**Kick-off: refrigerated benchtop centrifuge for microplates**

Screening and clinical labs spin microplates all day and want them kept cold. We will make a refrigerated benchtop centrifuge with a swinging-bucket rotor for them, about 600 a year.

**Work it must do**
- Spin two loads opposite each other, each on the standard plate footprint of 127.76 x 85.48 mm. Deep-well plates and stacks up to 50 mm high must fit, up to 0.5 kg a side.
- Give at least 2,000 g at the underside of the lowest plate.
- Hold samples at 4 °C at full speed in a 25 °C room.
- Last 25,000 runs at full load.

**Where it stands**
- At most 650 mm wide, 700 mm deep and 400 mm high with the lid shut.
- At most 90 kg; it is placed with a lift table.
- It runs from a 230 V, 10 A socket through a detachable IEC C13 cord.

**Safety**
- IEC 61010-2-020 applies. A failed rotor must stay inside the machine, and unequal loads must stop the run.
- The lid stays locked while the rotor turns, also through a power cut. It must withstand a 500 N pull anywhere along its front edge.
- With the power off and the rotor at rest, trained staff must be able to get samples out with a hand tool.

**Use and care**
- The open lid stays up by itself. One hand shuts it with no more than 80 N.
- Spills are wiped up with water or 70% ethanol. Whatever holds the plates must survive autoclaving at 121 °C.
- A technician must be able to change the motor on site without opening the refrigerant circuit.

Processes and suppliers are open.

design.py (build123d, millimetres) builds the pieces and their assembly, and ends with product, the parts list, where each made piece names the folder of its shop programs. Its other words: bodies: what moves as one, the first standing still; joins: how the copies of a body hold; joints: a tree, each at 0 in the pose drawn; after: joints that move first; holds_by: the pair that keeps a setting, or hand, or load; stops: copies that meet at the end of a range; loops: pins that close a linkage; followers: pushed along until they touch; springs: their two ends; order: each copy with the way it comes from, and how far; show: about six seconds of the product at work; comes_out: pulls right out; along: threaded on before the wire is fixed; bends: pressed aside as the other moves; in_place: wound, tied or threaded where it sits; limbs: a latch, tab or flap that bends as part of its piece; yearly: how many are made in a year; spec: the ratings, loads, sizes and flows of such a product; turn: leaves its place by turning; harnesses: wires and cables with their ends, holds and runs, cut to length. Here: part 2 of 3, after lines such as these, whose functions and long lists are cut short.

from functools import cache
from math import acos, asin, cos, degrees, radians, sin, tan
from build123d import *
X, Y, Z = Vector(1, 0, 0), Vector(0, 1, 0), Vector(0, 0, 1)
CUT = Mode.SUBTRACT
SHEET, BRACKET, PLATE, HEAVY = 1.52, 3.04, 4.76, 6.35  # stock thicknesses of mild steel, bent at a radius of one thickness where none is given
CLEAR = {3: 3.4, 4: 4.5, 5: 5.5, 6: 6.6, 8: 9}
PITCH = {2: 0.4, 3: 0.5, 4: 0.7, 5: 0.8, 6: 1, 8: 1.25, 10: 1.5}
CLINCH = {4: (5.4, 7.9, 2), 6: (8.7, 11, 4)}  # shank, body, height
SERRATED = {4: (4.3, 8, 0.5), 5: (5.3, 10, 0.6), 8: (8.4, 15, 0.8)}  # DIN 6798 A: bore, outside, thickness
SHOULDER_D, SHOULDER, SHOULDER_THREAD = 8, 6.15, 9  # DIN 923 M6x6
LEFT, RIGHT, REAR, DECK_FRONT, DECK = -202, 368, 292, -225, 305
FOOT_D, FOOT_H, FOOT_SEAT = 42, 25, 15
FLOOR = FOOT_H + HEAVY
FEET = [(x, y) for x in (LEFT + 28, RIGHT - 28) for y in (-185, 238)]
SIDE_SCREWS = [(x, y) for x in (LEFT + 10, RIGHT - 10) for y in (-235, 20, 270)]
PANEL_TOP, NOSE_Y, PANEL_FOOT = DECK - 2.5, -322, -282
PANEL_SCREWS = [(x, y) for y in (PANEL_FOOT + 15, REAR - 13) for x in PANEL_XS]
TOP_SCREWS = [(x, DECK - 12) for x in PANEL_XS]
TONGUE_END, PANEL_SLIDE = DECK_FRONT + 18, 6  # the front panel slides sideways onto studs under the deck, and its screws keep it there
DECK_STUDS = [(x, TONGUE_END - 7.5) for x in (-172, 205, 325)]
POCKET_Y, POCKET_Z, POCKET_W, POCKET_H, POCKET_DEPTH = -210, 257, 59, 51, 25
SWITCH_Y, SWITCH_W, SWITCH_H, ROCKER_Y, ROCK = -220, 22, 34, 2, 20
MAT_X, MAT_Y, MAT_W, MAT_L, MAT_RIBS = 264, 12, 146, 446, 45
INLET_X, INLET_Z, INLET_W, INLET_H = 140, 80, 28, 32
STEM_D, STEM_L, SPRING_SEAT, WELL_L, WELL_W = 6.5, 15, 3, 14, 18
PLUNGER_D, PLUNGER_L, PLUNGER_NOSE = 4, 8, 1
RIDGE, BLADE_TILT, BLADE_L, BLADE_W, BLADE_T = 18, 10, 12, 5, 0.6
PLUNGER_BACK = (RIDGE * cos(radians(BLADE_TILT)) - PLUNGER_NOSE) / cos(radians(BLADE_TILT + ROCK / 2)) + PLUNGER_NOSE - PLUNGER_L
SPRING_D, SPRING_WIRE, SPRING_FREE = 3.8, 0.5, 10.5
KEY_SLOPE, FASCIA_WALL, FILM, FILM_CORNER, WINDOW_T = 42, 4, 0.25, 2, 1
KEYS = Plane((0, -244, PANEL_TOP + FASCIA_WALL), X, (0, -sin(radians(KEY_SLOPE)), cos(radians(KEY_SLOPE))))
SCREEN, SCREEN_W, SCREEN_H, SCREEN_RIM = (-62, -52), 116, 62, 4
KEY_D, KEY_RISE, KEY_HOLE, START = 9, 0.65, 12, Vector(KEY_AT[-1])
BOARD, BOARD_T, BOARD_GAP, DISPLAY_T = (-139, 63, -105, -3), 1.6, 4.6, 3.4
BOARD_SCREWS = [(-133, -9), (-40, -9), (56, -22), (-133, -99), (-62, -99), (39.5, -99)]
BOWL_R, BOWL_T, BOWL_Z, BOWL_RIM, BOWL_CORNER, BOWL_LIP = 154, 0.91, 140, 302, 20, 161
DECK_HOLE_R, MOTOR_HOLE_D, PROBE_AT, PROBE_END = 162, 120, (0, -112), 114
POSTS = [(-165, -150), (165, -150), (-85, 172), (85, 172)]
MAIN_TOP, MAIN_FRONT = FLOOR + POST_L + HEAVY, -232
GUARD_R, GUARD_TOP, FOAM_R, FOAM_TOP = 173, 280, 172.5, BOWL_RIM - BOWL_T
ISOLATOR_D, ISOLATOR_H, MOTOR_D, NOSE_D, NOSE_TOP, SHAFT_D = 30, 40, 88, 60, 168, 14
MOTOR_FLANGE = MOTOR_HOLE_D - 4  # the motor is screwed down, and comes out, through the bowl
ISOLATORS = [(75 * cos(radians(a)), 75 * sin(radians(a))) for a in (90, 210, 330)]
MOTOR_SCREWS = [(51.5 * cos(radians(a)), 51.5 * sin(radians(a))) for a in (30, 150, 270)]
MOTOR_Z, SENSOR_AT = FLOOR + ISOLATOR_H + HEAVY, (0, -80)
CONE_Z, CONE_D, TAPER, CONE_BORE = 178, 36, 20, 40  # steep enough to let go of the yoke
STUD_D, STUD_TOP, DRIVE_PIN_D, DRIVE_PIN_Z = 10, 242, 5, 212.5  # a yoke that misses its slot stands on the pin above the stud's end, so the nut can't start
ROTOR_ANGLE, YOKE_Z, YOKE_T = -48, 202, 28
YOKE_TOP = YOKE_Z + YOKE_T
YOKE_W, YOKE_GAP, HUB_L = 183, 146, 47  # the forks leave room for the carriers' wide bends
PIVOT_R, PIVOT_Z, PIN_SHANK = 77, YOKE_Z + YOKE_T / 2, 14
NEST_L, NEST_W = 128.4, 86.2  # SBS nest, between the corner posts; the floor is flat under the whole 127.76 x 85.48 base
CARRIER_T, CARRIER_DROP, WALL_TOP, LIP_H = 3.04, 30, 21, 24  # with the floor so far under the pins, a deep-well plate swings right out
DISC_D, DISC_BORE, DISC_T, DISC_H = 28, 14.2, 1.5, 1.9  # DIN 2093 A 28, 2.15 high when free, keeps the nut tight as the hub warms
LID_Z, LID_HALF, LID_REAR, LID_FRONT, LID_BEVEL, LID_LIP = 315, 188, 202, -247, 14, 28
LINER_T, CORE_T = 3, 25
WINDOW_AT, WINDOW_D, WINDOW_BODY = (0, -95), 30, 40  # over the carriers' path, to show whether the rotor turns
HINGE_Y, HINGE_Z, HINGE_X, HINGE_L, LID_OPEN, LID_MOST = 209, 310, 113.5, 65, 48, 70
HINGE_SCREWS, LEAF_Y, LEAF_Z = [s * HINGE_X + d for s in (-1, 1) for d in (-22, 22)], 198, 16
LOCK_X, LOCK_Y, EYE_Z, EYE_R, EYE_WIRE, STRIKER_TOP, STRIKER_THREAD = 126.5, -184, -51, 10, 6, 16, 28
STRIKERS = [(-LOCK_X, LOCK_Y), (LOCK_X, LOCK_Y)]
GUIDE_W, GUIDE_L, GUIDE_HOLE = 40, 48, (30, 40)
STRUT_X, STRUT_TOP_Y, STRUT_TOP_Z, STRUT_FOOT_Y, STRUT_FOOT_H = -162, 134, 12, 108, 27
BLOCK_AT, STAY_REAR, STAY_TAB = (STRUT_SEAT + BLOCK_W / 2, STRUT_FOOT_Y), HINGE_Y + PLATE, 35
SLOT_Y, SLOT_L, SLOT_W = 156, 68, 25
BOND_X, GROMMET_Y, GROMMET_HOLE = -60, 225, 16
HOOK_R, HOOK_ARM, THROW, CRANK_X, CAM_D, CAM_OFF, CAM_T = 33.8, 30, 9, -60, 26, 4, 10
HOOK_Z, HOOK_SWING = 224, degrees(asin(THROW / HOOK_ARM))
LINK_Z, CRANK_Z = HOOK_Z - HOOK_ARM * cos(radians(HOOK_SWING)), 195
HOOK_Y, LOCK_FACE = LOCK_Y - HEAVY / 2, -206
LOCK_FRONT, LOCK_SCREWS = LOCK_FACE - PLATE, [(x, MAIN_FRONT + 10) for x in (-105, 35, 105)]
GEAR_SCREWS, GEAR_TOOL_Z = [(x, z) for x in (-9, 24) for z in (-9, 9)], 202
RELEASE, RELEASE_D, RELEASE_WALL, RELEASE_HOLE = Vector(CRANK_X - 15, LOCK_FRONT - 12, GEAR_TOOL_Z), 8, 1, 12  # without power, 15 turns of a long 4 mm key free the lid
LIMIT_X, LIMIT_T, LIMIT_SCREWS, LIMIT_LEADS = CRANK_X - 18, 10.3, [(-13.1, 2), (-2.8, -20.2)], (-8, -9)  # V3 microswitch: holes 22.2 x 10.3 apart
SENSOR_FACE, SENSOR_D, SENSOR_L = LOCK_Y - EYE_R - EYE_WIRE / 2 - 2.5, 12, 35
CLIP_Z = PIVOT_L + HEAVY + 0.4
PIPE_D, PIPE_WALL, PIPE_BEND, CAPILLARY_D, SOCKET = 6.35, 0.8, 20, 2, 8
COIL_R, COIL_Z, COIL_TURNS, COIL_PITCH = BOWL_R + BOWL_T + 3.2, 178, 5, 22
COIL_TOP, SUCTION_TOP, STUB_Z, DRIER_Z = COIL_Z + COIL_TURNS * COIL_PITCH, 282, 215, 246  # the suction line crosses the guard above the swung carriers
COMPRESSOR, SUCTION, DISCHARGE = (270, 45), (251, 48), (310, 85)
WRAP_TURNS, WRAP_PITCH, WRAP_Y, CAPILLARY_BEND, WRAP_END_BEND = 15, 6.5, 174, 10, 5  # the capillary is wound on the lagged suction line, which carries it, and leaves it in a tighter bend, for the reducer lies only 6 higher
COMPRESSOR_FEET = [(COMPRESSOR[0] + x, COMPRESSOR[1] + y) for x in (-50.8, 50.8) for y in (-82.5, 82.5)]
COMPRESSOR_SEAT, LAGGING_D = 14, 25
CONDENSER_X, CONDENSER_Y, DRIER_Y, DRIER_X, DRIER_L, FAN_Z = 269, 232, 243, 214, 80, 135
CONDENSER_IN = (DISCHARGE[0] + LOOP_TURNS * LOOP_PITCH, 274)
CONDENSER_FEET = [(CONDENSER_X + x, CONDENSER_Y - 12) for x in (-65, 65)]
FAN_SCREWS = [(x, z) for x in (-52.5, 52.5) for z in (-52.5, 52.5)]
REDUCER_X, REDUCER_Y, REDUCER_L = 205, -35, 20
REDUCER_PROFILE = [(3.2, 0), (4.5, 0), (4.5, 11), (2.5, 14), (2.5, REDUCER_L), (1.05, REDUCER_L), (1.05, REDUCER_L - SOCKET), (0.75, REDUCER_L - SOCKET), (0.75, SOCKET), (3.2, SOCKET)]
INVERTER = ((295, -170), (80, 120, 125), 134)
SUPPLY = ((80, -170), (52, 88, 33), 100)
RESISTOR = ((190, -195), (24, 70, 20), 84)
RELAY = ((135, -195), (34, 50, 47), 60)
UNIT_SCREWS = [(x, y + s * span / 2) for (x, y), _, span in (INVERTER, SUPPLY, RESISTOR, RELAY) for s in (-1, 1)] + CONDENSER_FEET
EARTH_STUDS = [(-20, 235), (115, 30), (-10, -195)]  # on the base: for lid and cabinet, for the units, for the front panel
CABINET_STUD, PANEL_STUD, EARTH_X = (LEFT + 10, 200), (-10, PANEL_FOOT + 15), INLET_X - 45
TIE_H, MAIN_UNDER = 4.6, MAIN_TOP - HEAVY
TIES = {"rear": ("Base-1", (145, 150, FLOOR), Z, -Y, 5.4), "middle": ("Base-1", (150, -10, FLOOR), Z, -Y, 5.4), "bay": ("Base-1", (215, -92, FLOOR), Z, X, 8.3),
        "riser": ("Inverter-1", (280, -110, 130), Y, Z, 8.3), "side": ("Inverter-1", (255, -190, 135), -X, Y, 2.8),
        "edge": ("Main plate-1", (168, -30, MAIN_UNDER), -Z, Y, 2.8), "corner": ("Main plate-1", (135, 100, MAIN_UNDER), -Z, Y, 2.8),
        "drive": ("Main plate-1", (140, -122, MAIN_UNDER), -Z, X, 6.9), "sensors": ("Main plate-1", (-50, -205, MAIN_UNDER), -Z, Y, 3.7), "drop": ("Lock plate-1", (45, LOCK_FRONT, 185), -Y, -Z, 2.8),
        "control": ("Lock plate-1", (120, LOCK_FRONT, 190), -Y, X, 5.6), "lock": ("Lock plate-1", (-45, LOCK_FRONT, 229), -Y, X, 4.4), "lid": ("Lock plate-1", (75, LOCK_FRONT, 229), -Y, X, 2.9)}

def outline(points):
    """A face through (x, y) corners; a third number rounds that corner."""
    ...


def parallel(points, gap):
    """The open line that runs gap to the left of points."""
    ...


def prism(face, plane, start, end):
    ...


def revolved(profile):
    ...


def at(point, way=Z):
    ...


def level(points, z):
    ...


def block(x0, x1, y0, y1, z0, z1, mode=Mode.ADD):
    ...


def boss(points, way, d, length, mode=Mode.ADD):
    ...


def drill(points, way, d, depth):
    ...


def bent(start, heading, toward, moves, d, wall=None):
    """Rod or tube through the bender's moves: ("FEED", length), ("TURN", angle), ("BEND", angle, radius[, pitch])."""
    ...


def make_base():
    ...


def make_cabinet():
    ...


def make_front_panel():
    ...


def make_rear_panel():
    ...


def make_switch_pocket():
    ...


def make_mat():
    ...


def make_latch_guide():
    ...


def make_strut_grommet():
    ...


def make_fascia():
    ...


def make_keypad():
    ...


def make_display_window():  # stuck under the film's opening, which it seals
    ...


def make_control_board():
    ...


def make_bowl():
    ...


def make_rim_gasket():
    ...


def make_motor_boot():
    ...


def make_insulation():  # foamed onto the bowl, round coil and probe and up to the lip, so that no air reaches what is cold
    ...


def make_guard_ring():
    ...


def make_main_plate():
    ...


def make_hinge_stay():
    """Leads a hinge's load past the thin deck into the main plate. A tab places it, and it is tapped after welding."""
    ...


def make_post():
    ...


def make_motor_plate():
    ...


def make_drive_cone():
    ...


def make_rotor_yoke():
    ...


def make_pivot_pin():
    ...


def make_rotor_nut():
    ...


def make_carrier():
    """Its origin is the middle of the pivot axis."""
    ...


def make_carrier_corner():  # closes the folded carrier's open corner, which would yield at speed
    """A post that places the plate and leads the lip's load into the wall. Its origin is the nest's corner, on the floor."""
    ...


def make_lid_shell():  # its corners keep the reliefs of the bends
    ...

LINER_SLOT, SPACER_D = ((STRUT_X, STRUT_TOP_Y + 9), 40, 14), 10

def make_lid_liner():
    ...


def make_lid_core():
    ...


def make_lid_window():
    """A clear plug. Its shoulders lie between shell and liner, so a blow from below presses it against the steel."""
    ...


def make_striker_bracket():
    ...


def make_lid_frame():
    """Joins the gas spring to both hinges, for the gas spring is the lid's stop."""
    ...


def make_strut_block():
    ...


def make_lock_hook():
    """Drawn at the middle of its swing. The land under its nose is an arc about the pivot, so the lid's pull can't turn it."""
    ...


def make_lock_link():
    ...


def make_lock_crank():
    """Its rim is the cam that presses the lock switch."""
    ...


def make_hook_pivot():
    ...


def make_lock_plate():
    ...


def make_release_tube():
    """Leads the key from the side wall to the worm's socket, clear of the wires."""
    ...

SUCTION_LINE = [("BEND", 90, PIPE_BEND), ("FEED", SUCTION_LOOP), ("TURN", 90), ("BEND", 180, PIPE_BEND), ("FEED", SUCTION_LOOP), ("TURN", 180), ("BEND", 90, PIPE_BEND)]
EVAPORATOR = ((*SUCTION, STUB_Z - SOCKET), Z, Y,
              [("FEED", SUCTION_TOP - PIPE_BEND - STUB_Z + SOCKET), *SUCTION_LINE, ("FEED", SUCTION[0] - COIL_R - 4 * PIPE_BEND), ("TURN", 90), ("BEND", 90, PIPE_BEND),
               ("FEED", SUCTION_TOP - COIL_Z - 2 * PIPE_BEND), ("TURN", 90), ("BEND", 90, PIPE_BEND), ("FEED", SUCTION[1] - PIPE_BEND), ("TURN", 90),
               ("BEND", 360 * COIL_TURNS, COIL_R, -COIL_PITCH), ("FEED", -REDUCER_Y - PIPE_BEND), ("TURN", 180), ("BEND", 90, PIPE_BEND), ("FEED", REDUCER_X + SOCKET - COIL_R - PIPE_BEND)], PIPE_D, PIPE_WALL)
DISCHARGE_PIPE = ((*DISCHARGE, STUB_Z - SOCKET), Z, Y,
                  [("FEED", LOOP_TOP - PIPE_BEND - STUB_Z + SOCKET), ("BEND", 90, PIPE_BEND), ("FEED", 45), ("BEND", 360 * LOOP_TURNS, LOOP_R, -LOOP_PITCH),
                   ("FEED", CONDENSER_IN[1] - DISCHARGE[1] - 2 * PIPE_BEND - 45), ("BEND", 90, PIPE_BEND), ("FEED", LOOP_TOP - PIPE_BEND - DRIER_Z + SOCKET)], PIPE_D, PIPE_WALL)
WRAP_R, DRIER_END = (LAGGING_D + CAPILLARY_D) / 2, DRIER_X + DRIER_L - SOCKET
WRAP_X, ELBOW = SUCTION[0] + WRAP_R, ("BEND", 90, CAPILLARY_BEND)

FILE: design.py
CAPILLARY = ((DRIER_END, DRIER_Y, DRIER_Z), X, -Y,
             [("FEED", 20), ("BEND", 180, CAPILLARY_BEND), ("FEED", DRIER_END + 20 - WRAP_X - CAPILLARY_BEND), ("TURN", 180), ELBOW, ("FEED", DRIER_Y - 4 * CAPILLARY_BEND - WRAP_Y), ("TURN", 90), ELBOW,
              ("FEED", SUCTION_TOP - DRIER_Z - CAPILLARY_BEND), ("TURN", 90), ("BEND", 360 * WRAP_TURNS, WRAP_R, WRAP_PITCH), ("FEED", COIL_TOP - SUCTION_TOP - WRAP_END_BEND), ("TURN", 90), ("BEND", 90, WRAP_END_BEND),
              ("FEED", WRAP_Y - WRAP_TURNS * WRAP_PITCH - REDUCER_Y - CAPILLARY_BEND - WRAP_END_BEND), ("TURN", -90), ELBOW, ("FEED", WRAP_X - CAPILLARY_BEND - REDUCER_X - REDUCER_L + SOCKET)], CAPILLARY_D, 0.5)


def make_evaporator():
    return bent(*EVAPORATOR)


def make_discharge_pipe():
    return bent(*DISCHARGE_PIPE)


def make_capillary():
    return bent(*CAPILLARY)


def make_reducer():
    with BuildPart() as reducer:
        add(revolved(REDUCER_PROFILE))
    return reducer.part


# ---- Bought parts


def make_screw(d, length, kind="ISO4762"):
    head, high, key = {"ISO4762": {3: (5.5, 3, 2.5), 4: (7, 4, 3), 5: (8.5, 5, 4), 6: (10, 6, 5), 8: (13, 8, 6)}, "ISO7380": {3: (5.7, 1.65, 2), 4: (7.6, 2.2, 2.5), 6: (10.5, 3.3, 4)}}[kind][d]
    crown = [(head / 2, high)] if kind == "ISO4762" else [(head / 2, 0.15 * high), (0.42 * head, 0.55 * high), (0.62 * key, high)]
    with BuildPart() as screw:
        add(revolved([(0, -length), (d / 2, -length), (d / 2, 0), (head / 2, 0), *crown, (0, high)]))
        with BuildSketch(Plane.XY.offset(high)):
            RegularPolygon(key / 2, 6, major_radius=False)
        extrude(amount=-high / 2, mode=CUT)
    return screw.part


def make_nut(d, flats, high):
    with BuildPart() as nut:
        with BuildSketch():
            RegularPolygon(flats / 2, 6, major_radius=False)
            Circle(d / 2, mode=CUT)
        extrude(amount=high)
    return nut.part


def make_round(*steps, bore=0):
    """A stepped round part from (diameter, from, to)."""
    return revolved([(bore / 2, steps[0][1]), *[(d / 2, z) for d, *ends in steps for z in ends], (bore / 2, steps[-1][2])])


def make_lock_washer(d):
    bore, outside, t = SERRATED[d]
    return make_round((outside, 0, t), bore=bore)


def make_striker():
    with BuildPart() as bolt:
        with Locations((0, 0, EYE_Z)):
            Torus(EYE_R, EYE_WIRE / 2, rotation=(0, 90, 0))
        boss([(0, 0, STRIKER_TOP)], -Z, EYE_WIRE, STRIKER_TOP - EYE_Z - EYE_R)
    return bolt.part


def make_disc_spring():  # as the nut presses it
    return revolved([(DISC_BORE / 2, DISC_H - DISC_T), (DISC_D / 2, 0), (DISC_D / 2, DISC_T), (DISC_BORE / 2, DISC_H)])


def make_shoulder_screw():
    with BuildPart() as screw:
        add(make_round((6, -SHOULDER - SHOULDER_THREAD, -SHOULDER), (SHOULDER_D, -SHOULDER, 0), (13, 0, 3.1)))
        block(-0.8, 0.8, -7, 7, 1.5, 3.1, CUT)
    return screw.part


def make_suction_lagging():  # both laggings are sealed to the foam
    moves = [("FEED", SUCTION_TOP - PIPE_BEND - STUB_Z), *SUCTION_LINE, ("FEED", SUCTION[0] - 3 * PIPE_BEND - COIL_R)]
    return bent((*SUCTION, STUB_Z), Z, Y, moves, LAGGING_D, (LAGGING_D - PIPE_D) / 2) - make_round((2 * FOAM_R, 0, DECK))


def make_inlet_lagging():
    moves = [("FEED", REDUCER_X - COIL_R - PIPE_BEND), ("BEND", 90, PIPE_BEND)]
    with BuildPart() as lagging:
        add(bent((REDUCER_X, REDUCER_Y, COIL_TOP), -X, Y, moves, LAGGING_D, (LAGGING_D - PIPE_D) / 2))
        with Locations(REDUCER):
            add(revolved([*REDUCER_PROFILE[1:5], (LAGGING_D / 2, REDUCER_L), (LAGGING_D / 2, 0)]))
        drill([(0, 0, 0)], Z, 2 * FOAM_R, DECK)
    return lagging.part


def make_clinch_nut(d):
    shank, body, high = CLINCH[d]
    return make_round((shank, -0.9, 0), (body, 0, high), bore=d)


def make_e_clip():
    with BuildPart() as clip:
        add(make_round((16, 0, 1), bore=8))
        block(0, 8, -3.3, 3.3, 0, 1, CUT)
    return clip.part


def make_tie_mount():
    with BuildPart() as mount:
        block(-9.5, 9.5, -9.5, 9.5, 0, 1.2)
        block(-4.5, 4.5, -3, 3, 0, TIE_H)
        block(-2.3, 2.3, -3, 3, 1.2, 3, CUT)
    return mount.part


def make_foot():
    return revolved([(3.3, FOOT_H), (FOOT_D / 2, FOOT_H), (FOOT_D / 2 - 2, 0, 9), (7, 0), (7, FOOT_SEAT), (3.3, FOOT_SEAT)])


def make_isolator():
    with BuildPart() as isolator:
        boss([(0, 0, 0)], Z, ISOLATOR_D, ISOLATOR_H)
        drill([(0, 0, 0), (0, 0, ISOLATOR_H - 10)], Z, 8, 10)
    return isolator.part


def make_motor():
    """Its origin is on the underside of its flange."""
    with BuildPart() as motor:
        add(make_round((60, -38, -30), (MOTOR_D, -30, 0), (MOTOR_FLANGE, 0, 8), (MOTOR_D, 8, 72), (NOSE_D, 72, NOSE_TOP - MOTOR_Z)))
        drill([(0, 0, -20)], Z, SHAFT_D + 0.1, 130)
        drill([(0, 0, 20)], Z, 40.4, 40.4)
        drill(level(MOTOR_SCREWS, 0), Z, CLEAR[5], 8)
    return motor.part


def make_motor_shaft():  # ordered with its cross hole; the cone sits on its end
    with BuildPart() as shaft:
        add(make_round((SHAFT_D - 0.02, -19.8, 20.2), (40, 20.2, 60.2), (SHAFT_D - 0.02, 60.2, CONE_Z + CONE_BORE - MOTOR_Z)))
        drill([(-SHAFT_D, 0, DRIVE_PIN_Z - MOTOR_Z)], X, DRIVE_PIN_D, 2 * SHAFT_D)
    return shaft.part


def make_hinge_fixed():
    """Both halves have their origin on the hinge's axis."""
    deck = DECK - HINGE_Z
    with BuildPart() as leaf:
        block(-HINGE_L / 2, HINGE_L / 2, -16, 0, deck, deck + 4)
        boss([(-28, 0, 0)], X, 9, 56)
        block(-14.2, 14.2, -5, 5, deck, 5, CUT)
        boss([(-28, 0, 0)], X, 4, 56)
        drill([(x - HINGE_X, LEAF_Y - HINGE_Y, deck) for x in HINGE_SCREWS[2:]], Z, CLEAR[4], 4)
    return leaf.part


def make_hinge_moving():
    back, low = LID_REAR - HINGE_Y, LID_Z - HINGE_Z
    with BuildPart() as leaf:
        block(-HINGE_L / 2, HINGE_L / 2, back, back + 2.2, low, low + LEAF_Z + 7)
        block(-14, 14, back + 1, -1, 1, low + 2)
        boss([(-14, 0, 0)], X, 9, 28)
        drill([(-14, 0, 0)], X, 4.1, 28)
        drill([(x - HINGE_X, back, low + LEAF_Z) for x in HINGE_SCREWS[2:]], Y, CLEAR[4], 3)
    return leaf.part


def lid_at(angle):
    return Pos(0, HINGE_Y, HINGE_Z) * Rot(-angle, 0, 0) * Pos(0, -HINGE_Y, LID_Z - HINGE_Z)


def strut_top(angle):
    return (lid_at(angle) * Pos(STRUT_X, STRUT_TOP_Y, STRUT_TOP_Z)).position


STRUT_FOOT = Vector(STRUT_X, STRUT_FOOT_Y, FLOOR + STRUT_FOOT_H)
STRUT_SHUT, STRUT_NOW, STRUT_OUT = ((strut_top(a) - STRUT_FOOT).length for a in (0, LID_OPEN, LID_MOST))


def make_strut_half(steps, room=()):
    """One half of the gas spring along z, from the middle of its eye."""
    with BuildPart() as half:
        add(make_round(*steps))
        block(-2.5, 2.5, -2.5, 2.5, 0, 12)
        boss([(-2.5, 0, 0)], X, 14, 5)
        drill([(-2.5, 0, 0)], X, SHOULDER_D + 0.1, 5)
        for d, start, end in room:
            drill([(0, 0, start)], Z, d, end - start)
    return half.part


def make_lock_motor():
    """Worm gear motor; the worm's free end has a hexagon socket, behind a collar. Its origin is where the output shaft leaves."""
    worm = GEAR_TOOL_Z - CRANK_Z
    with BuildPart() as motor:
        block(-15, 31, -25, 0, -16, 16)
        boss([(31, -12.6, worm)], X, 24.4, 31)
        boss([(-15, -12, worm)], -X, 13, 6)
        drill([(-15, -12, worm)], -X, RELEASE_D + 0.3, 6)
        drill([(0, 0, 0)], -Y, 6.1, 20)
        drill([(0, -6, 0)], -Y, 20.4, 6.4)
        drill([(x, 0, z) for x, z in GEAR_SCREWS], -Y, 3, 7)
        with BuildSketch(Plane.YZ.offset(-15)), Locations((-12, worm)):
            RegularPolygon(2, 6, major_radius=False)
        extrude(amount=4, mode=CUT)
    return motor.part


def make_lock_shaft():
    with BuildPart() as shaft:
        add(make_round((5.98, -19.8, -12.2), (20, -12.2, -6.2), (5.98, -6.2, 16)))
        block(-3, -2.5, -3, 3, 4, 16, CUT)
    return shaft.part


def make_lock_switch():
    """Its origin is on the lock plate, under the face that the plunger leaves."""
    with BuildPart() as switch:
        block(-15.9, 0, 0, LIMIT_T, -23, 4.8)
        drill([(0, LIMIT_T / 2, 0)], -X, 3.1, 2)
        drill([(-1, LIMIT_T / 2, 0)], -X, 4.6, 3.2)
        drill([(x, 0, z) for x, z in LIMIT_SCREWS], Y, 3.1, LIMIT_T)
    return switch.part


def make_start_switch():  # like those under the other keys
    with BuildPart() as switch:
        block(-3, 3, -3, 3, 0, 3.5)
        drill([(0, 0, 1.25)], Z, 4.5, 1.25)
        drill([(0, 0, 2.5)], Z, 3.5, 1)
    return switch.part


def blade_face(length):
    """The two flanks that the plunger rides on."""
    low = -RIDGE - length / 2 * tan(radians(BLADE_TILT))
    return [(-length / 2, low), (0, -RIDGE), (length / 2, low)]


def make_mains_switch():
    """Its origin is on the panel's face; z points out."""
    w, h = SWITCH_W / 2, SWITCH_H / 2
    with BuildPart() as switch:
        block(-w, w, -h, h, -24, 0)
        block(-w - 2, w + 2, -h - 2, h + 2, 0, 3)
        block(-w + 4, w - 4, -h - 0.8, h + 0.8, -SHEET - 2, -SHEET)
        block(-WELL_W / 2, WELL_W / 2, -11, 15, -5, 3, CUT)
        with Locations((0, ROCKER_Y, 0)):  # the stem's well, with the blade's seat as its floor
            add(prism(outline([*parallel(blade_face(WELL_L), -BLADE_T), (WELL_L / 2, 0), (-WELL_L / 2, 0)]), Plane.YZ, -WELL_W / 2, WELL_W / 2), mode=CUT)
        boss([(-WELL_W / 2, ROCKER_Y, 0)], X, 3, WELL_W)
        boss([(6, -15.5, 3)], Z, 7, 6)
    return switch.part


def make_rocker():
    low = Vector(11, -5).rotate(Axis.Z, ROCK)
    with BuildPart() as rocker:
        add(prism(outline([(-11, -5), (5 * tan(radians(ROCK / 2)), -5), (low.X - 1.9, low.Y - 0.69), (9.5, 8), (0, 4.5, 20), (-11, 4.5)]), Plane.YZ, -8.7, 8.7))
        with Locations(STEM):
            add(make_round((STEM_D, 0, STEM_L)))
            add(make_round((PLUNGER_D + 0.1, SPRING_SEAT, STEM_L)), mode=CUT)
        drill([(-9, 0, 0)], X, 3.1, 18)
    return rocker.part


def make_rocker_plunger():
    nose = PLUNGER_L - PLUNGER_NOSE
    with BuildPart() as plunger:
        add(revolved([(0, 0), (PLUNGER_D / 2, 0), (PLUNGER_D / 2, nose - 2), (PLUNGER_NOSE, nose), (0, nose)]))
        with Locations((0, 0, nose)):
            Sphere(PLUNGER_NOSE)
    return plunger.part


def make_contact_blade():
    face = blade_face(BLADE_L)
    with BuildPart() as blade:
        add(prism(outline(face + parallel(face, -BLADE_T)[::-1]), Plane.YZ, -BLADE_W / 2, BLADE_W / 2))
    return blade.part


def make_mains_inlet():
    """IEC 60320 C14 face: pins 4 x 2, 14 apart, the earth pin 4 off. z points out."""
    w, h = INLET_W / 2, INLET_H / 2
    with BuildPart() as inlet:
        block(-w, w, -h, h, -45, 0)
        block(-w - 2, w + 2, -h - 2, h + 2, 0, 2.5)
        block(-w + 5, w - 5, -h - 0.8, h + 0.8, -SHEET - 2, -SHEET)
        add(prism(outline([(-12.2, -3), (12.2, -3), (12.2, 9), (7.7, 13.5), (-7.7, 13.5), (-12.2, 9)]), Plane.XY, -14.5, 2.5), mode=CUT)
        for x, y, tip in ((-7, 3, -2.5), (7, 3, -2.5), (0, 7, 0.5)):
            block(x - 1, x + 1, y - 2, y + 2, -14.5, tip)
        block(-11, 11, -14, -6, 2.5, 3.5)
    return inlet.part


def make_unit(unit):
    _, (w, l, h), span = unit
    with BuildPart() as box:
        block(-w / 2, w / 2, -l / 2, l / 2, 0, h)
        block(-w / 2, w / 2, -span / 2 - 6, span / 2 + 6, 0, 2)
        drill([(0, -span / 2, 0), (0, span / 2, 0)], Z, CLEAR[4], 2)
    return box.part


def make_compressor():
    local = lambda points: [(x - COMPRESSOR[0], y - COMPRESSOR[1]) for x, y in points]
    stubs, top = local([SUCTION, DISCHARGE]), STUB_Z - FLOOR
    with BuildPart() as compressor:
        with BuildSketch(Plane.XY.offset(COMPRESSOR_SEAT - 3)):
            SlotOverall(165, 135, rotation=90)
        extrude(amount=145)
        fillet(compressor.edges().group_by(Axis.Z)[-1], 45)
        block(-63, 63, -95, 95, COMPRESSOR_SEAT - 3, COMPRESSOR_SEAT)
        boss(level(local(COMPRESSOR_FEET), 0), Z, 22, COMPRESSOR_SEAT - 3)
        drill(level(local(COMPRESSOR_FEET), 0), Z, CLEAR[6], COMPRESSOR_SEAT)
        boss([(0, 75, 100)], Y, PIPE_D, 35)  # process tube, pinched shut after charging
        block(-40, 40, -120, -60, 40, 110)
        boss(level(stubs, 120), Z, 9, top - 120)
        drill(level(stubs, top), -Z, PIPE_D + 0.1, SOCKET)
        drill(level(stubs, top), -Z, 4.8, 30)
    return compressor.part


def make_condenser():
    """Its origin is on the base, under the middle of the face that takes the fan."""
    fan, top, inlet, outlet = FAN_Z - FLOOR, DRIER_Z - FLOOR, (CONDENSER_IN[0] - CONDENSER_X, CONDENSER_IN[1] - CONDENSER_Y), (DRIER_X - CONDENSER_X - 12, DRIER_Y - CONDENSER_Y)
    with BuildPart() as condenser:
        block(-77, 77, 0, 54, 7, 197)
        block(-77, 77, 0, 32, 0, 7)
        block(-77, 77, -20, 0, 0, 2)
        drill([(x - CONDENSER_X, y - CONDENSER_Y, 0) for x, y in CONDENSER_FEET], Z, CLEAR[4], 2)
        drill([(0, 0, fan)], Y, 116, 10)
        block(-72, 72, 10, 16, 12, 192, CUT)
        with Locations((0, 35, 102)), GridLocations(6, 0, 24, 1):
            Box(5, 38, 180, mode=CUT)
        drill([(x, 0, fan + z) for x, z in FAN_SCREWS], Y, 4, 10)
        boss([(*inlet, 197), (*outlet, 197)], Z, 9, top - 197)
        boss([(outlet[0] - 5, outlet[1], top)], X, 9.5, 10)
        boss([(*outlet, top)], X, PIPE_D, 12 + SOCKET)
        drill([(*inlet, top)], -Z, PIPE_D + 0.1, SOCKET)
        drill([(*inlet, top)], -Z, 4.8, 16)
        drill([(*outlet, top)], X, 4.8, 12 + SOCKET)
    return condenser.part


def make_fan():
    with BuildPart() as fan:
        block(-60, 60, -60, 60, 0, 38)
        drill([(0, 0, 0)], Z, 116, 38)
        drill(level(FAN_SCREWS, 0), Z, CLEAR[4], 38)
        boss([(0, 0, 0)], Z, 46, 34)
        with Locations((0, 0, 1.5)), PolarLocations(0, 2, angular_range=180):
            Box(118, 5, 3)
        with Locations((0, 0, 19)), PolarLocations(38, 7):
            Box(35, 32, 1.5, rotation=(40, 0, 0))
    return fan.part


def make_drier():
    ends = [(PIPE_D / 2 + 0.05, 0), (4.5, 0), (4.5, 9), (9.5, 16), (9.5, DRIER_L - 18), (2.5, DRIER_L - 9), (2.5, DRIER_L), (1.05, DRIER_L)]
    return revolved([*ends, (1.05, DRIER_L - SOCKET), (0.7, DRIER_L - SOCKET), (0.7, DRIER_L - 18), (8.5, DRIER_L - 22), (8.5, 17), (2.4, 10), (2.4, SOCKET), (PIPE_D / 2 + 0.05, SOCKET)])


# ---- Places

LID, ROTOR, PANEL = lid_at(LID_OPEN), Rot(0, 0, ROTOR_ANGLE), KEYS.location
STRUT_WAY = (strut_top(LID_OPEN) - STRUT_FOOT).normalized()
POCKET = Plane((RIGHT - SHEET - POCKET_DEPTH, POCKET_Y, POCKET_Z), Y, X).location
SWITCH = POCKET * Pos(SWITCH_Y - POCKET_Y, 0, SHEET)
ROCKER, STEM = SWITCH * Pos(0, ROCKER_Y, 0), Rot(180 + ROCK / 2, 0, 0)
SPRING, PLUNGER = (ROCKER * STEM * Pos(0, 0, z) for z in (SPRING_SEAT, PLUNGER_BACK))
EARTHS = [*[(Pos(p), HEAVY) for p in level(EARTH_STUDS, FLOOR)], *[(Pos(p), SHEET) for p in level([CABINET_STUD, PANEL_STUD], FLOOR + SHEET)],
          (at((EARTH_X, REAR - SHEET, INLET_Z), -Y), SHEET), (LID * at((BOND_X, LID_REAR, LEAF_Z), Y), SHEET)]  # face, thickness
FROM_BELOW, FROM_ABOVE = [at(p, -Z) for p in level([*POSTS, *ISOLATORS, BLOCK_AT], FOOT_H)], [Pos(p) for p in level(POSTS, MAIN_TOP) + level(ISOLATORS, MOTOR_Z)]  # seats of the M8 screws
CARRIERS = [ROTOR * Pos(0, y, PIVOT_Z) for y in (PIVOT_R, -PIVOT_R)]
CORNERS = [Pos(x * NEST_L / 2, y * NEST_W / 2, -CARRIER_DROP) * Rot(0, 0, 90 * k) for k, (x, y) in enumerate([(1, 1), (-1, 1), (-1, -1), (1, -1)])]
REDUCER = at((REDUCER_X, REDUCER_Y, COIL_TOP), X)
CRANK_Y, LINK_Y = LOCK_FACE + 2.2, HOOK_Y - (SHOULDER - PLATE) / 2
UPRIGHT, BEHIND = Rot(90, 0, 0), Rot(-90, 0, 0)  # a flat piece stands with its z toward the front, or toward the rear

if __name__ == "__main__":
    button = {(d, length): make_screw(d, length, "ISO7380") for d, length in ((3, 5), (3, 10), (3, 14), (4, 6), (4, 10), (6, 16))}
    cap = {(d, length): make_screw(d, length) for d, length in ((4, 8), (4, 45), (5, 14), (6, 12), (6, 16), (6, 20), (8, 16))}
    foot, post, isolator, pin, carrier, guide = make_foot(), make_post(), make_isolator(), make_pivot_pin(), make_carrier(), make_latch_guide()
    bracket, striker, stay, hook, pivot, clip = make_striker_bracket(), make_striker(), make_hinge_stay(), make_lock_hook(), make_hook_pivot(), make_e_clip()
    fixed_leaf, moving_leaf, clinch, striker_nut = make_hinge_fixed(), make_hinge_moving(), make_clinch_nut(4), make_clinch_nut(6)
    shoulder_screw, stud, insert = make_shoulder_screw(), make_round((4, 0, 16)), make_round((4, -4, 0), bore=3)
    washer, spacer, lock_nut, earth_nut = make_round((12, 0, 1.6), bore=6.4), make_round((SPACER_D, 0, LINER_T), bore=6.4), make_nut(6, 10, 3.2), make_nut(4, 7, 3.2)
    tie_mount, corner, serrated = make_tie_mount(), make_carrier_corner(), {d: make_lock_washer(d) for d in SERRATED}
    assembly = Compound(children=[
        Location() * make_base(),  # Base-1
        *[Pos(x, y, 0) * foot for x, y in FEET],  # Foot
        *[at((x, y, FOOT_SEAT), -Z) * cap[6, 16] for x, y in FEET],  # Foot screw
        *[Pos(x, y, FLOOR) * post for x, y in POSTS],  # Post
        *[Pos(x, y, FLOOR) * isolator for x, y in ISOLATORS],  # Isolator
        Pos(*BLOCK_AT, FLOOR) * make_strut_block(),  # Strut block-1
        *[seat * serrated[8] for seat in FROM_BELOW + FROM_ABOVE],  # Lock washer
        *[seat * Pos(0, 0, SERRATED[8][2]) * cap[8, 16] for seat in FROM_BELOW],  # Base screw
        *[seat * Pos(0, 0, SERRATED[8][2]) * cap[8, 16] for seat in FROM_ABOVE],  # Plate screw
        Pos(0, 0, MOTOR_Z - HEAVY) * make_motor_plate(),  # Motor plate-1
        Pos(0, 0, MOTOR_Z) * make_motor(),  # Motor-1
        Pos(0, 0, MOTOR_Z) * ROTOR * make_motor_shaft(),  # Motor shaft-1
        *[Pos(x, y, MOTOR_Z + 8) * serrated[5] for x, y in MOTOR_SCREWS],  # Motor washer
        *[Pos(x, y, MOTOR_Z + 8 + SERRATED[5][2]) * cap[5, 14] for x, y in MOTOR_SCREWS],  # Motor screw
        Pos(*SENSOR_AT, MOTOR_Z) * make_round((5, -6, 0), (16, 0, 20)),  # Imbalance sensor-1
        Pos(0, 0, CONE_Z) * ROTOR * make_drive_cone(),  # Drive cone-1
        ROTOR * at((-20, 0, DRIVE_PIN_Z), X) * make_round((DRIVE_PIN_D, 0, 40)),  # Drive pin-1
        Pos(0, 0, MAIN_UNDER) * make_main_plate(),  # Main plate-1
        *[Pos(x, 0, 0) * stay for x in (-HINGE_X, HINGE_X)],  # Hinge stay
        Pos(0, 0, MAIN_TOP) * make_guard_ring(),  # Guard ring-1
        Location() * make_insulation(),  # Insulation-1
        Pos(0, 0, BOWL_Z) * make_bowl(),  # Bowl-1
        Pos(0, 0, BOWL_Z) * make_motor_boot(),  # Motor boot-1
        Pos(*PROBE_AT, BOWL_Z) * make_round((6, PROBE_END - BOWL_Z, 0), (11, 0, 3), (4, 3, 14)),  # Temperature probe-1
        Location() * make_evaporator(),  # Evaporator-1
        Location() * make_discharge_pipe(),  # Discharge pipe-1
        Location() * make_capillary(),  # Capillary-1
        REDUCER * make_reducer(),  # Reducer-1
        Location() * make_suction_lagging(),  # Suction lagging-1
        Location() * make_inlet_lagging(),  # Inlet lagging-1
        at((DRIER_X, DRIER_Y, DRIER_Z), X) * make_drier(),  # Drier-1
        Pos(*COMPRESSOR, FLOOR) * make_compressor(),  # Compressor-1
        *[Pos(x, y, FLOOR + COMPRESSOR_SEAT) * cap[6, 20] for x, y in COMPRESSOR_FEET],  # Compressor screw
        Pos(CONDENSER_X, CONDENSER_Y, FLOOR) * make_condenser(),  # Condenser-1
        Pos(CONDENSER_X, CONDENSER_Y, FAN_Z) * UPRIGHT * make_fan(),  # Fan-1
        *[at((CONDENSER_X + x, CONDENSER_Y - 38, FAN_Z + z), -Y) * cap[4, 45] for x, z in FAN_SCREWS],  # Fan screw
        Pos(*INVERTER[0], FLOOR) * make_unit(INVERTER),  # Inverter-1
        Pos(*SUPPLY[0], FLOOR) * make_unit(SUPPLY),  # Power supply-1
        Pos(*RESISTOR[0], FLOOR) * make_unit(RESISTOR),  # Brake resistor-1
        Pos(*RELAY[0], FLOOR) * make_unit(RELAY),  # Compressor relay-1
        *[Pos(p) * cap[4, 8] for p in level(UNIT_SCREWS, FLOOR + 2)],  # Unit screw
        *[place * Pos(0, 0, -t) * stud for place, t in EARTHS],  # Earth stud
        *[place * Pos(0, 0, 1) * serrated[4] for place, _ in EARTHS],  # Earth washer
        *[place * Pos(0, 0, 1.5) * earth_nut for place, _ in EARTHS],  # Earth nut
        Location() * make_lock_plate(),  # Lock plate-1
        *[Pos(x, y, MAIN_TOP + PLATE) * cap[6, 12] for x, y in LOCK_SCREWS],  # Lock plate screw
        *[Pos(x, LOCK_FACE, HOOK_Z) * BEHIND * pivot for x, _ in STRIKERS],  # Hook pivot
        *[at((x, LOCK_FRONT, HOOK_Z), -Y) * button[6, 16] for x, _ in STRIKERS],  # Pivot screw
        *[Pos(x, HOOK_Y + HEAVY, HOOK_Z) * Rot(0, -HOOK_SWING, 0) * UPRIGHT * hook for x, _ in STRIKERS],  # Lock hook
        *[Pos(x, LOCK_FACE + CLIP_Z + 0.05, HOOK_Z) * BEHIND * clip for x, _ in STRIKERS],  # Hook clip
        Pos(THROW, LINK_Y, LINK_Z) * UPRIGHT * make_lock_link(),  # Lock link-1
        *[at((x + THROW, HOOK_Y - SHOULDER, LINK_Z), -Y) * shoulder_screw for x, _ in STRIKERS],  # Shoulder screw
        Pos(CRANK_X, LOCK_FRONT, CRANK_Z) * make_lock_motor(),  # Lock motor-1
        Pos(CRANK_X, LOCK_FRONT, CRANK_Z) * BEHIND * make_lock_shaft(),  # Lock motor shaft-1
        *[at((CRANK_X + x, LOCK_FACE, CRANK_Z + z), Y) * button[3, 10] for x, z in GEAR_SCREWS],  # Lock motor screw
        Pos(CRANK_X, CRANK_Y, CRANK_Z) * BEHIND * make_lock_crank(),  # Lock crank-1
        Pos(CRANK_X + THROW, CRANK_Y + 1, CRANK_Z) * BEHIND * make_round((5, 0, 16)),  # Crank pin-1
        at((CRANK_X - 8.5, CRANK_Y + CAM_T / 2, CRANK_Z), -X) * make_round((4, -6, 0)),  # Set screw-1
        Pos(LIMIT_X, LOCK_FACE, CRANK_Z) * make_lock_switch(),  # Lock switch-1
        at((LIMIT_X, LOCK_FACE + LIMIT_T / 2, CRANK_Z), X) * make_round((4.4, -2, -1), (3, -1, 2.8)),  # Lock switch plunger-1
        *[at((LIMIT_X + x, LOCK_FACE + LIMIT_T, CRANK_Z + z), Y) * button[3, 14] for x, z in LIMIT_SCREWS],  # Lock switch screw
        at((LOCK_X, SENSOR_FACE, LID_Z + EYE_Z), Y) * make_round((SENSOR_D, -SENSOR_L, 0)),  # Lid sensor-1
        at((LOCK_X, LOCK_FRONT, LID_Z + EYE_Z), -Y) * make_nut(SENSOR_D, 18, 6),  # Sensor nut-1
        *[Plane(p, along, normal).location * tie_mount for _, p, normal, along, _ in TIES.values()],  # Tie mount
        Location() * make_cabinet(),  # Cabinet-1
        *[at((x, y, DECK - SHEET), -Z) * make_round((5.5, 0, 0.7), (4, 0.7, 6)) for x, y in DECK_STUDS],  # Deck stud
        at((LEFT, RELEASE.Y, RELEASE.Z), X) * make_round((RELEASE_HOLE + 4, -1.5, 0), (RELEASE_HOLE, 0, SHEET), (RELEASE_HOLE + 1.2, SHEET, SHEET + 2), bore=RELEASE_D - 0.4),  # Release grommet-1
        at(RELEASE, -X) * make_release_tube(),  # Release tube-1
        POCKET * make_switch_pocket(),  # Switch pocket-1
        SWITCH * make_mains_switch(),  # Mains switch-1
        ROCKER * make_rocker(),  # Mains switch rocker-1
        SPRING * make_round((SPRING_D, 0, PLUNGER_BACK - SPRING_SEAT), bore=SPRING_D - 2 * SPRING_WIRE),  # Mains switch spring-1
        PLUNGER * make_rocker_plunger(),  # Mains switch plunger-1
        ROCKER * make_contact_blade(),  # Mains switch blade-1

        *[Pos(p) * clinch for p in level(SIDE_SCREWS + PANEL_SCREWS, FLOOR + SHEET)],  # Clinch nut
        *[at((x, REAR - 2 * SHEET, z), -Y) * clinch for x, z in TOP_SCREWS],  # Clinch nut
        *[at(p, -Z) * button[4, 10] for p in level(SIDE_SCREWS + PANEL_SCREWS, FOOT_H)],  # Cabinet screw
        *[at((x, REAR, z), Y) * button[4, 6] for x, z in TOP_SCREWS],  # Top screw
        Location() * make_rear_panel(),  # Rear panel-1
        Plane((INLET_X, REAR, INLET_Z), -X, Y).location * make_mains_inlet(),  # Mains inlet-1
        Location() * make_front_panel(),  # Front panel-1
        Pos((LEFT + RIGHT - PANEL_SLIDE) / 2, DECK_FRONT + 4, PANEL_TOP + 0.75) * Box(RIGHT - LEFT - 8 - PANEL_SLIDE, 6, 1.5),  # Seam seal-1
        PANEL * make_fascia(),  # Fascia-1
        PANEL * make_keypad(),  # Keypad-1
        PANEL * Pos(0, 0, -BOARD_GAP - BOARD_T) * make_control_board(),  # Control board-1
        PANEL * Pos(*SCREEN, DISPLAY_T / 2 - BOARD_GAP) * Box(SCREEN_W + 2 * SCREEN_RIM, SCREEN_H + 2 * SCREEN_RIM, DISPLAY_T),  # Display-1
        PANEL * Pos(*SCREEN, -WINDOW_T) * make_display_window(),  # Display window-1
        PANEL * Pos(START - Z * BOARD_GAP) * make_start_switch(),  # Start switch-1
        PANEL * Pos(START - Z * BOARD_GAP) * make_round((4.4, 1.5, 2.5), (3.4, 2.5, 5)),  # Start switch plunger-1
        *[PANEL * at(p, -Z) * insert for p in level(BOARD_SCREWS, -BOARD_GAP)],  # Insert
        *[PANEL * at(p, -Z) * button[3, 5] for p in level(BOARD_SCREWS, -BOARD_GAP - BOARD_T)],  # Board screw
        Pos(0, 0, DECK) * make_rim_gasket(),  # Rim gasket-1
        Pos(MAT_X, MAT_Y, DECK) * make_mat(),  # Mat-1
        *[Pos(x, y, DECK) * guide for x, y in STRIKERS],  # Latch guide
        Pos(STRUT_X, SLOT_Y, DECK) * make_strut_grommet(),  # Strut grommet-1
        Pos(0, GROMMET_Y, DECK) * make_round((GROMMET_HOLE + 2, -SHEET - 2, -SHEET), (GROMMET_HOLE, -SHEET, 0), (25, 0, 3), bore=3),  # Cable grommet-1
        *[Pos(x, HINGE_Y, HINGE_Z) * fixed_leaf for x in (-HINGE_X, HINGE_X)],  # Hinge base
        *[LID * Pos(x, HINGE_Y, HINGE_Z - LID_Z) * moving_leaf for x in (-HINGE_X, HINGE_X)],  # Hinge leaf
        *[Pos(x, LEAF_Y, DECK + 4) * button[4, 10] for x in HINGE_SCREWS],  # Hinge screw
        *[LID * at((x, LID_REAR + 2.2, LEAF_Z), Y) * button[4, 10] for x in HINGE_SCREWS],  # Hinge screw
        LID * make_lid_shell(),  # Lid shell-1
        LID * make_lid_frame(),  # Lid frame-1
        LID * Pos(0, 0, LINER_T) * make_lid_core(),  # Lid core-1
        LID * make_lid_liner(),  # Lid liner-1
        LID * Pos(*WINDOW_AT, 0) * make_lid_window(),  # Lid window-1
        *[LID * Pos(x, y, LINER_T) * bracket for x, y in STRIKERS],  # Striker bracket
        *[LID * Pos(x, y, LINER_T + BRACKET) * striker_nut for x, y in STRIKERS],  # Bracket nut
        *[LID * Pos(x, y, 0) * striker for x, y in STRIKERS],  # Striker
        *[LID * Pos(x, y, 0) * spacer for x, y in STRIKERS],  # Striker spacer
        *[LID * at((x, y, 0), -Z) * washer for x, y in STRIKERS],  # Striker washer
        *[LID * at((x, y, -1.6), -Z) * lock_nut for x, y in STRIKERS],  # Striker nut
        at(STRUT_FOOT - X * SHOULDER / 2, -X) * shoulder_screw,  # Shoulder screw-3
        at(strut_top(LID_OPEN) - X * SHOULDER / 2, -X) * shoulder_screw,  # Shoulder screw-4
        Plane(STRUT_FOOT, X, STRUT_WAY).location * make_strut_half([(6, 10, STRUT_OUT - 142), (12.8, STRUT_OUT - 142, STRUT_OUT - 134)]),  # Gas strut rod-1
        Plane(strut_top(LID_OPEN), X, -STRUT_WAY).location * make_strut_half([(5, 10, 34), (15, 34, 154)], [(13, 38, 142), (6.1, 142, 154)]),  # Gas strut tube-1
        Pos(0, 0, YOKE_Z) * ROTOR * make_rotor_yoke(),  # Rotor yoke-1
        *[ROTOR * at((s * YOKE_GAP / 2, y, PIVOT_Z), -s * X) * pin for y in (PIVOT_R, -PIVOT_R) for s in (-1, 1)],  # Pivot pin
        Pos(0, 0, YOKE_TOP) * make_disc_spring(),  # Disc spring-1
        Pos(0, 0, YOKE_TOP + DISC_H - DISC_T) * ROTOR * make_rotor_nut(),  # Rotor nut-1
        *[place * carrier for place in CARRIERS],  # Carrier
        *[place * seat * corner for place in CARRIERS for seat in CORNERS],  # Carrier corner
    ])


def copies(name, first, last=None):
    """Copies 1 to first of a piece, or first to last."""
    return [f"{name}-{k}" for k in (range(first, last + 1) if last else range(1, first + 1))]


def made(name, material, finish, **more):
    return {name: {"folder": name.lower().replace(" ", "_"), "material": material, "finish": finish, **more}}


def bought(name, what, finish="stainless steel", **more):
    return {name: {"bought": what, "finish": finish, **more}}


def threads(d, points, way, length, male=False, pitch=None):
    return [{"male": male, "d": d, "pitch": pitch or PITCH[d], "from": p, "to": Vector(p) + way * length} for p in points]


def put(names, way=Z, travel=40):
    return {"put": [names] if isinstance(names, str) else names, "from": way, "travel": travel}


def group(name, first, *steps):
    return {"group": name, "steps": [{"put": first}, *steps]}


def in_lid(x, y, z):
    return (LID * Pos(x, y, z)).position


def end(on, by, point, out, row, pitch=5, **more):
    return {"on": on, "by": by, "at": point, "out": out, "row": row, "pitch": pitch, **more}


def plug(ref):
    return {"board": "Control board-1", "ref": ref}


def ring(k, out):
    face = Plane(EARTHS[k - 1][0])
    return end(f"Earth stud-{k}", "ring M4", face.origin, out, face.z_dir)


def ties(*names):
    return {name: {"tie": MOUNTS[name], "at": Vector(p) + normal * (TIE_H + d / 2), "along": along} for name in names for _, p, normal, along, d in [TIES[name]]}


def mains(start, finish, amps, *nets):
    colours = {"L": "brown", "N": "blue", "P": "green-yellow"}
    return [[net, f"{start}.{net}", f"{finish}.{net}", f"1 mm2 {colours[net[0]]}", *[amps] * (net != "PE")] for net in nets]


def signals(size, *wires):
    """From the plug's pin 1 onward: (net, far end, colour, amps)."""
    return [[net, f"board.{k}", to, f"{size} {colour}", amps] for k, (net, to, colour, amps) in enumerate(wires, 1)]


MOUNTS = dict(zip(TIES, copies("Tie mount", len(TIES))))
MOTOR = "three-phase induction motor 230 V, 550 W from 4500 to 20000 rpm, with two speed sensors and 130 C cut-out"
LOCK_MOTOR = "self-locking worm gear motor 24 V 4 W, 20 rpm, with a hexagon on the worm of its last stage, 30:1, for turning by hand"
MAINS_SWITCH = f"two-pole rocker switch with breaker 250 V 10 A, snap-in, 7 N, greased plunger on a spring of free length {SPRING_FREE}, 7 active coils, 2.5 N/mm"
KEY_SWITCH = "tact switch 6 x 6 x 5, 2.6 N"
WHITE, BLACK_RUBBER, O = "#e4e5ea paint", "black rubber", [(0, 0, 0)]
LID_UP, LID_BACK = in_lid(0, 0, 1) - in_lid(0, 0, 0), in_lid(0, 1, 0) - in_lid(0, 0, 0)
ARM = Y.rotate(Axis.Z, ROTOR_ANGLE)
BAR = ARM.cross(Z)
SHUT, OPEN, NUT_OFF = {"lid": -LID_OPEN}, {"lid": LID_MOST - LID_OPEN}, 9 * 360
ROTOR_LIFT, CARRIER_LIFT = 42, 40
LIPS = [(f"{side} lip {k}", k, s * (GUIDE_HOLE[0] - 5.2) / 2) for k in (1, 2) for side, s in (("left", -1), ("right", 1))]  # of the latch guides

CORNERS_OF = {1: copies("Carrier corner", 4), 2: copies("Carrier corner", 5, 8)}
SWITCH_BACK, WIRED = (SWITCH * Pos(0, 0, -24)).position, f"Tie mount-{len(TIES)}"

HARNESSES = [
    {"name": "Mains", "after": WIRED,
     "ends": {"inlet": end("Mains inlet-1", "spade 6.3", (INLET_X, REAR - 45, INLET_Z), -Y, X, 9),
              "switch": end("Mains switch-1", "spade 6.3", SWITCH_BACK, -X, Z, 8.5, after="@cabinet"),
              "inverter": end("Inverter-1", "ferrule", (305, -135, FLOOR + 125), Z, X), "supply": end("Power supply-1", "ferrule", (95, -126, 50), Y, X, 8),
              "compressor": end("Compressor-1", "spade 6.3", (230, -58, 85), -X, Y, 9), "relay": end("Compressor relay-1", "spade 6.3", (RELAY[0][0], -170, 66), Y, X, 12),
              "earth": ring(6, -Z), "bond": ring(2, -Y)},
     "holds": ties("rear", "middle", "bay", "riser"),
     "runs": [["inlet", 145, "rear", 165, "middle", 120, "bay", 150, (275, -94, 55), "riser"], {"via": ["riser", 230, (270, -150, 225), (275, -215, 255), "switch"], "cover": "ties"},
              ["earth", 200, (100, 260, 45), "rear"], ["bond", 190, (125, -30, 40), (170, -90, 42), "bay"],
              ["riser", 125, (295, -118, 195), "inverter"], ["bay", 157, (125, -90, 46), "supply"], ["bay", 120, (175, -75, 65), "compressor"], ["bay", 135, (160, -94, 50), (137, -115, 63), "relay"]],
     "wires": [*mains("inlet", "switch", 6, "L", "N"), *mains("inlet", "earth", 0, "PE"), *mains("switch", "inverter", 4, "L1", "N1"),
               *mains("switch", "relay", 2, "L1"), *mains("relay", "compressor", 2, "L2"), *mains("switch", "compressor", 2, "N1"),
               *mains("inverter", "supply", 0.3, "L1", "N1"), *mains("earth", "bond", 0, "PE"), *mains("bond", "inverter", 0, "PE"), *mains("bond", "compressor", 0, "PE")]},
    {"name": "Motor", "after": WIRED,
     "ends": {"motor": end("Motor-1", "lead", (31.1, -31.1, 100), (1, -1, 0), Z, 2.5), "inverter": end("Inverter-1", "ferrule", (255, -140, 95), -X, Y)},
     "holds": ties("drive"), "runs": [["motor", 156, "drive", 115, "inverter"]],
     "cables": [{"kind": "4x0.75 screened cable", "d": 6.9, "from": "motor", "to": "inverter",
                 "cores": [["U", "U", "U", "brown", 2.6], ["V", "V", "V", "black", 2.6], ["W", "W", "W", "grey", 2.6], ["PE", "PE", "PE", "green-yellow", 0]]}]},
    {"name": "Brake", "after": WIRED,
     "ends": {"resistor": end("Brake resistor-1", "lead", (190, -230, 43), -Y, X), "inverter": end("Inverter-1", "ferrule", (270, -230, 55), -Y, X)},
     "runs": [["resistor", 120, (230, -265, 52), "inverter"]],
     "wires": [[net, f"resistor.{k}", f"inverter.{net}", "0.75 mm2 600 V silicone white", 0.5] for k, net in enumerate(("BRAKE1", "BRAKE2"), 1)]},
    {"name": "24 V", "after": WIRED, "ends": {"board": plug("J1"), "supply": end("Power supply-1", "ferrule", (65, -214, 50), -Y, X, 8)}, "holds": ties("drop"),
     "runs": [["board", 140, "drop", 175, (52, -246, 120), (62, -246, 62), "supply"]],
     "wires": signals("AWG24", ("24V_IN", "supply.V+", "red", 0.6), ("GND", "supply.V-", "black", 0.6))},
    {"name": "Control", "after": WIRED,
     "ends": {"board": plug("J2"), "inverter": end("Inverter-1", "ferrule", (280, -230, 135), -Y, X, 3.5), "relay": end("Compressor relay-1", "spade 2.8", (RELAY[0][0], -220, 66), -Y, X, 12),
              "fan": end("Fan-1", "lead", (CONDENSER_X - 60, CONDENSER_Y - 19, 105), -X, Y, 2)},
     "holds": ties("control", "side", "edge", "corner"),
     "runs": [["board", 170, "control", 165, (215, -222, 150), "side", 195, (195, -95, 115), "edge", 140, "corner", 155, "fan"], ["control", 200, (230, -255, 160), "inverter"], ["control", 200, (165, -245, 165), (145, -258, 90), "relay"]],
     "wires": signals("AWG24", ("ENABLE", "inverter.ENABLE", "orange", 0.01), ("RUN", "inverter.RUN", "white", 0.01), ("SPEED", "inverter.SPEED", "grey", 0.01), ("FAULT", "inverter.FAULT", "violet", 0.01),
                      ("GND", "inverter.COM", "black", 0.03), ("+24V", "relay.A1", "red", 0.05), ("COLD", "relay.A2", "blue", 0.05), ("+24V", "fan.1", "red", 0.3), ("FAN", "fan.2", "black", 0.3),
                      ("+24V", "inverter.RELAY_COM", "red", 0.17), ("STILL", "inverter.RELAY_NO", "yellow", 0.17))},
    {"name": "Lock", "after": WIRED,
     "ends": {"board": {**plug("J3"), "fitted_in_place": True}, "motor": end("Lock motor-1", "lead", (CRANK_X + 62, LOCK_FRONT - 12.6, GEAR_TOOL_Z), X, Z),
              "switch": end("Lock switch-1", "solder", (LIMIT_X + LIMIT_LEADS[0], LOCK_FACE, CRANK_Z + LIMIT_LEADS[1]), -Y, X, 3),
              "sensor": end("Lid sensor-1", "lead", (LOCK_X, SENSOR_FACE - SENSOR_L, LID_Z + EYE_Z), -Y, X, 1.5)},
     "holds": ties("lock", "lid"),
     "runs": [["board", 200, (-115, -255, 215), "lock", 125, "lid", 95, (110, -252, 245), "sensor"], ["lock", 125, (-86, -240, 222), (-88, -240, 190), "switch"], ["lock", 110, (25, -228, 217), "motor"]],
     "wires": signals("AWG24", ("STILL", "motor.1", "yellow", 0.17), ("LOCK", "motor.2", "black", 0.17), ("LID", "switch.COM", "white", 0.01), ("LOCKED", "switch.NO", "orange", 0.01),
                      ("+24V", "sensor.1", "brown", 0.01), ("LID", "sensor.4", "black", 0.01), ("GND", "sensor.3", "blue", 0.01))},
    {"name": "Sensors", "after": WIRED,
     "ends": {"board": plug("J4"), "probe": end("Temperature probe-1", "lead", (*PROBE_AT, PROBE_END), -Z, X, 1.5),
              "shake": end("Imbalance sensor-1", "lead", (0, SENSOR_AT[1] - 8, MOTOR_Z + 10), -Y, X, 1.5), "motor": end("Motor-1", "lead", (-26.4, -35.2, 100), (-0.6, -0.8, 0), Z, 1.5)},
     "holds": ties("sensors"),
     "runs": [{"via": ["board", 210, (-80, -255, 150), "sensors"], "cover": "ties"}, ["sensors", 130, (-15, -135, 92), "probe"], ["sensors", 145, (-25, -140, 80), "shake"], ["sensors", 186, (-60, -110, 100), "motor"]],
     "wires": signals("AWG26", ("NTC", "probe.1", "white", 0.001), ("GND", "probe.2", "white", 0.001), ("+5V", "shake.1", "red", 0.01), ("SHAKE", "shake.2", "yellow", 0.001), ("GND", "shake.3", "black", 0.01),
                      ("+5V", "motor.1", "red", 0.01), ("TACHO", "motor.2", "green", 0.001), ("HOT", "motor.3", "orange", 0.001), ("GND", "motor.4", "black", 0.01), ("TACHO2", "motor.5", "blue", 0.001))},
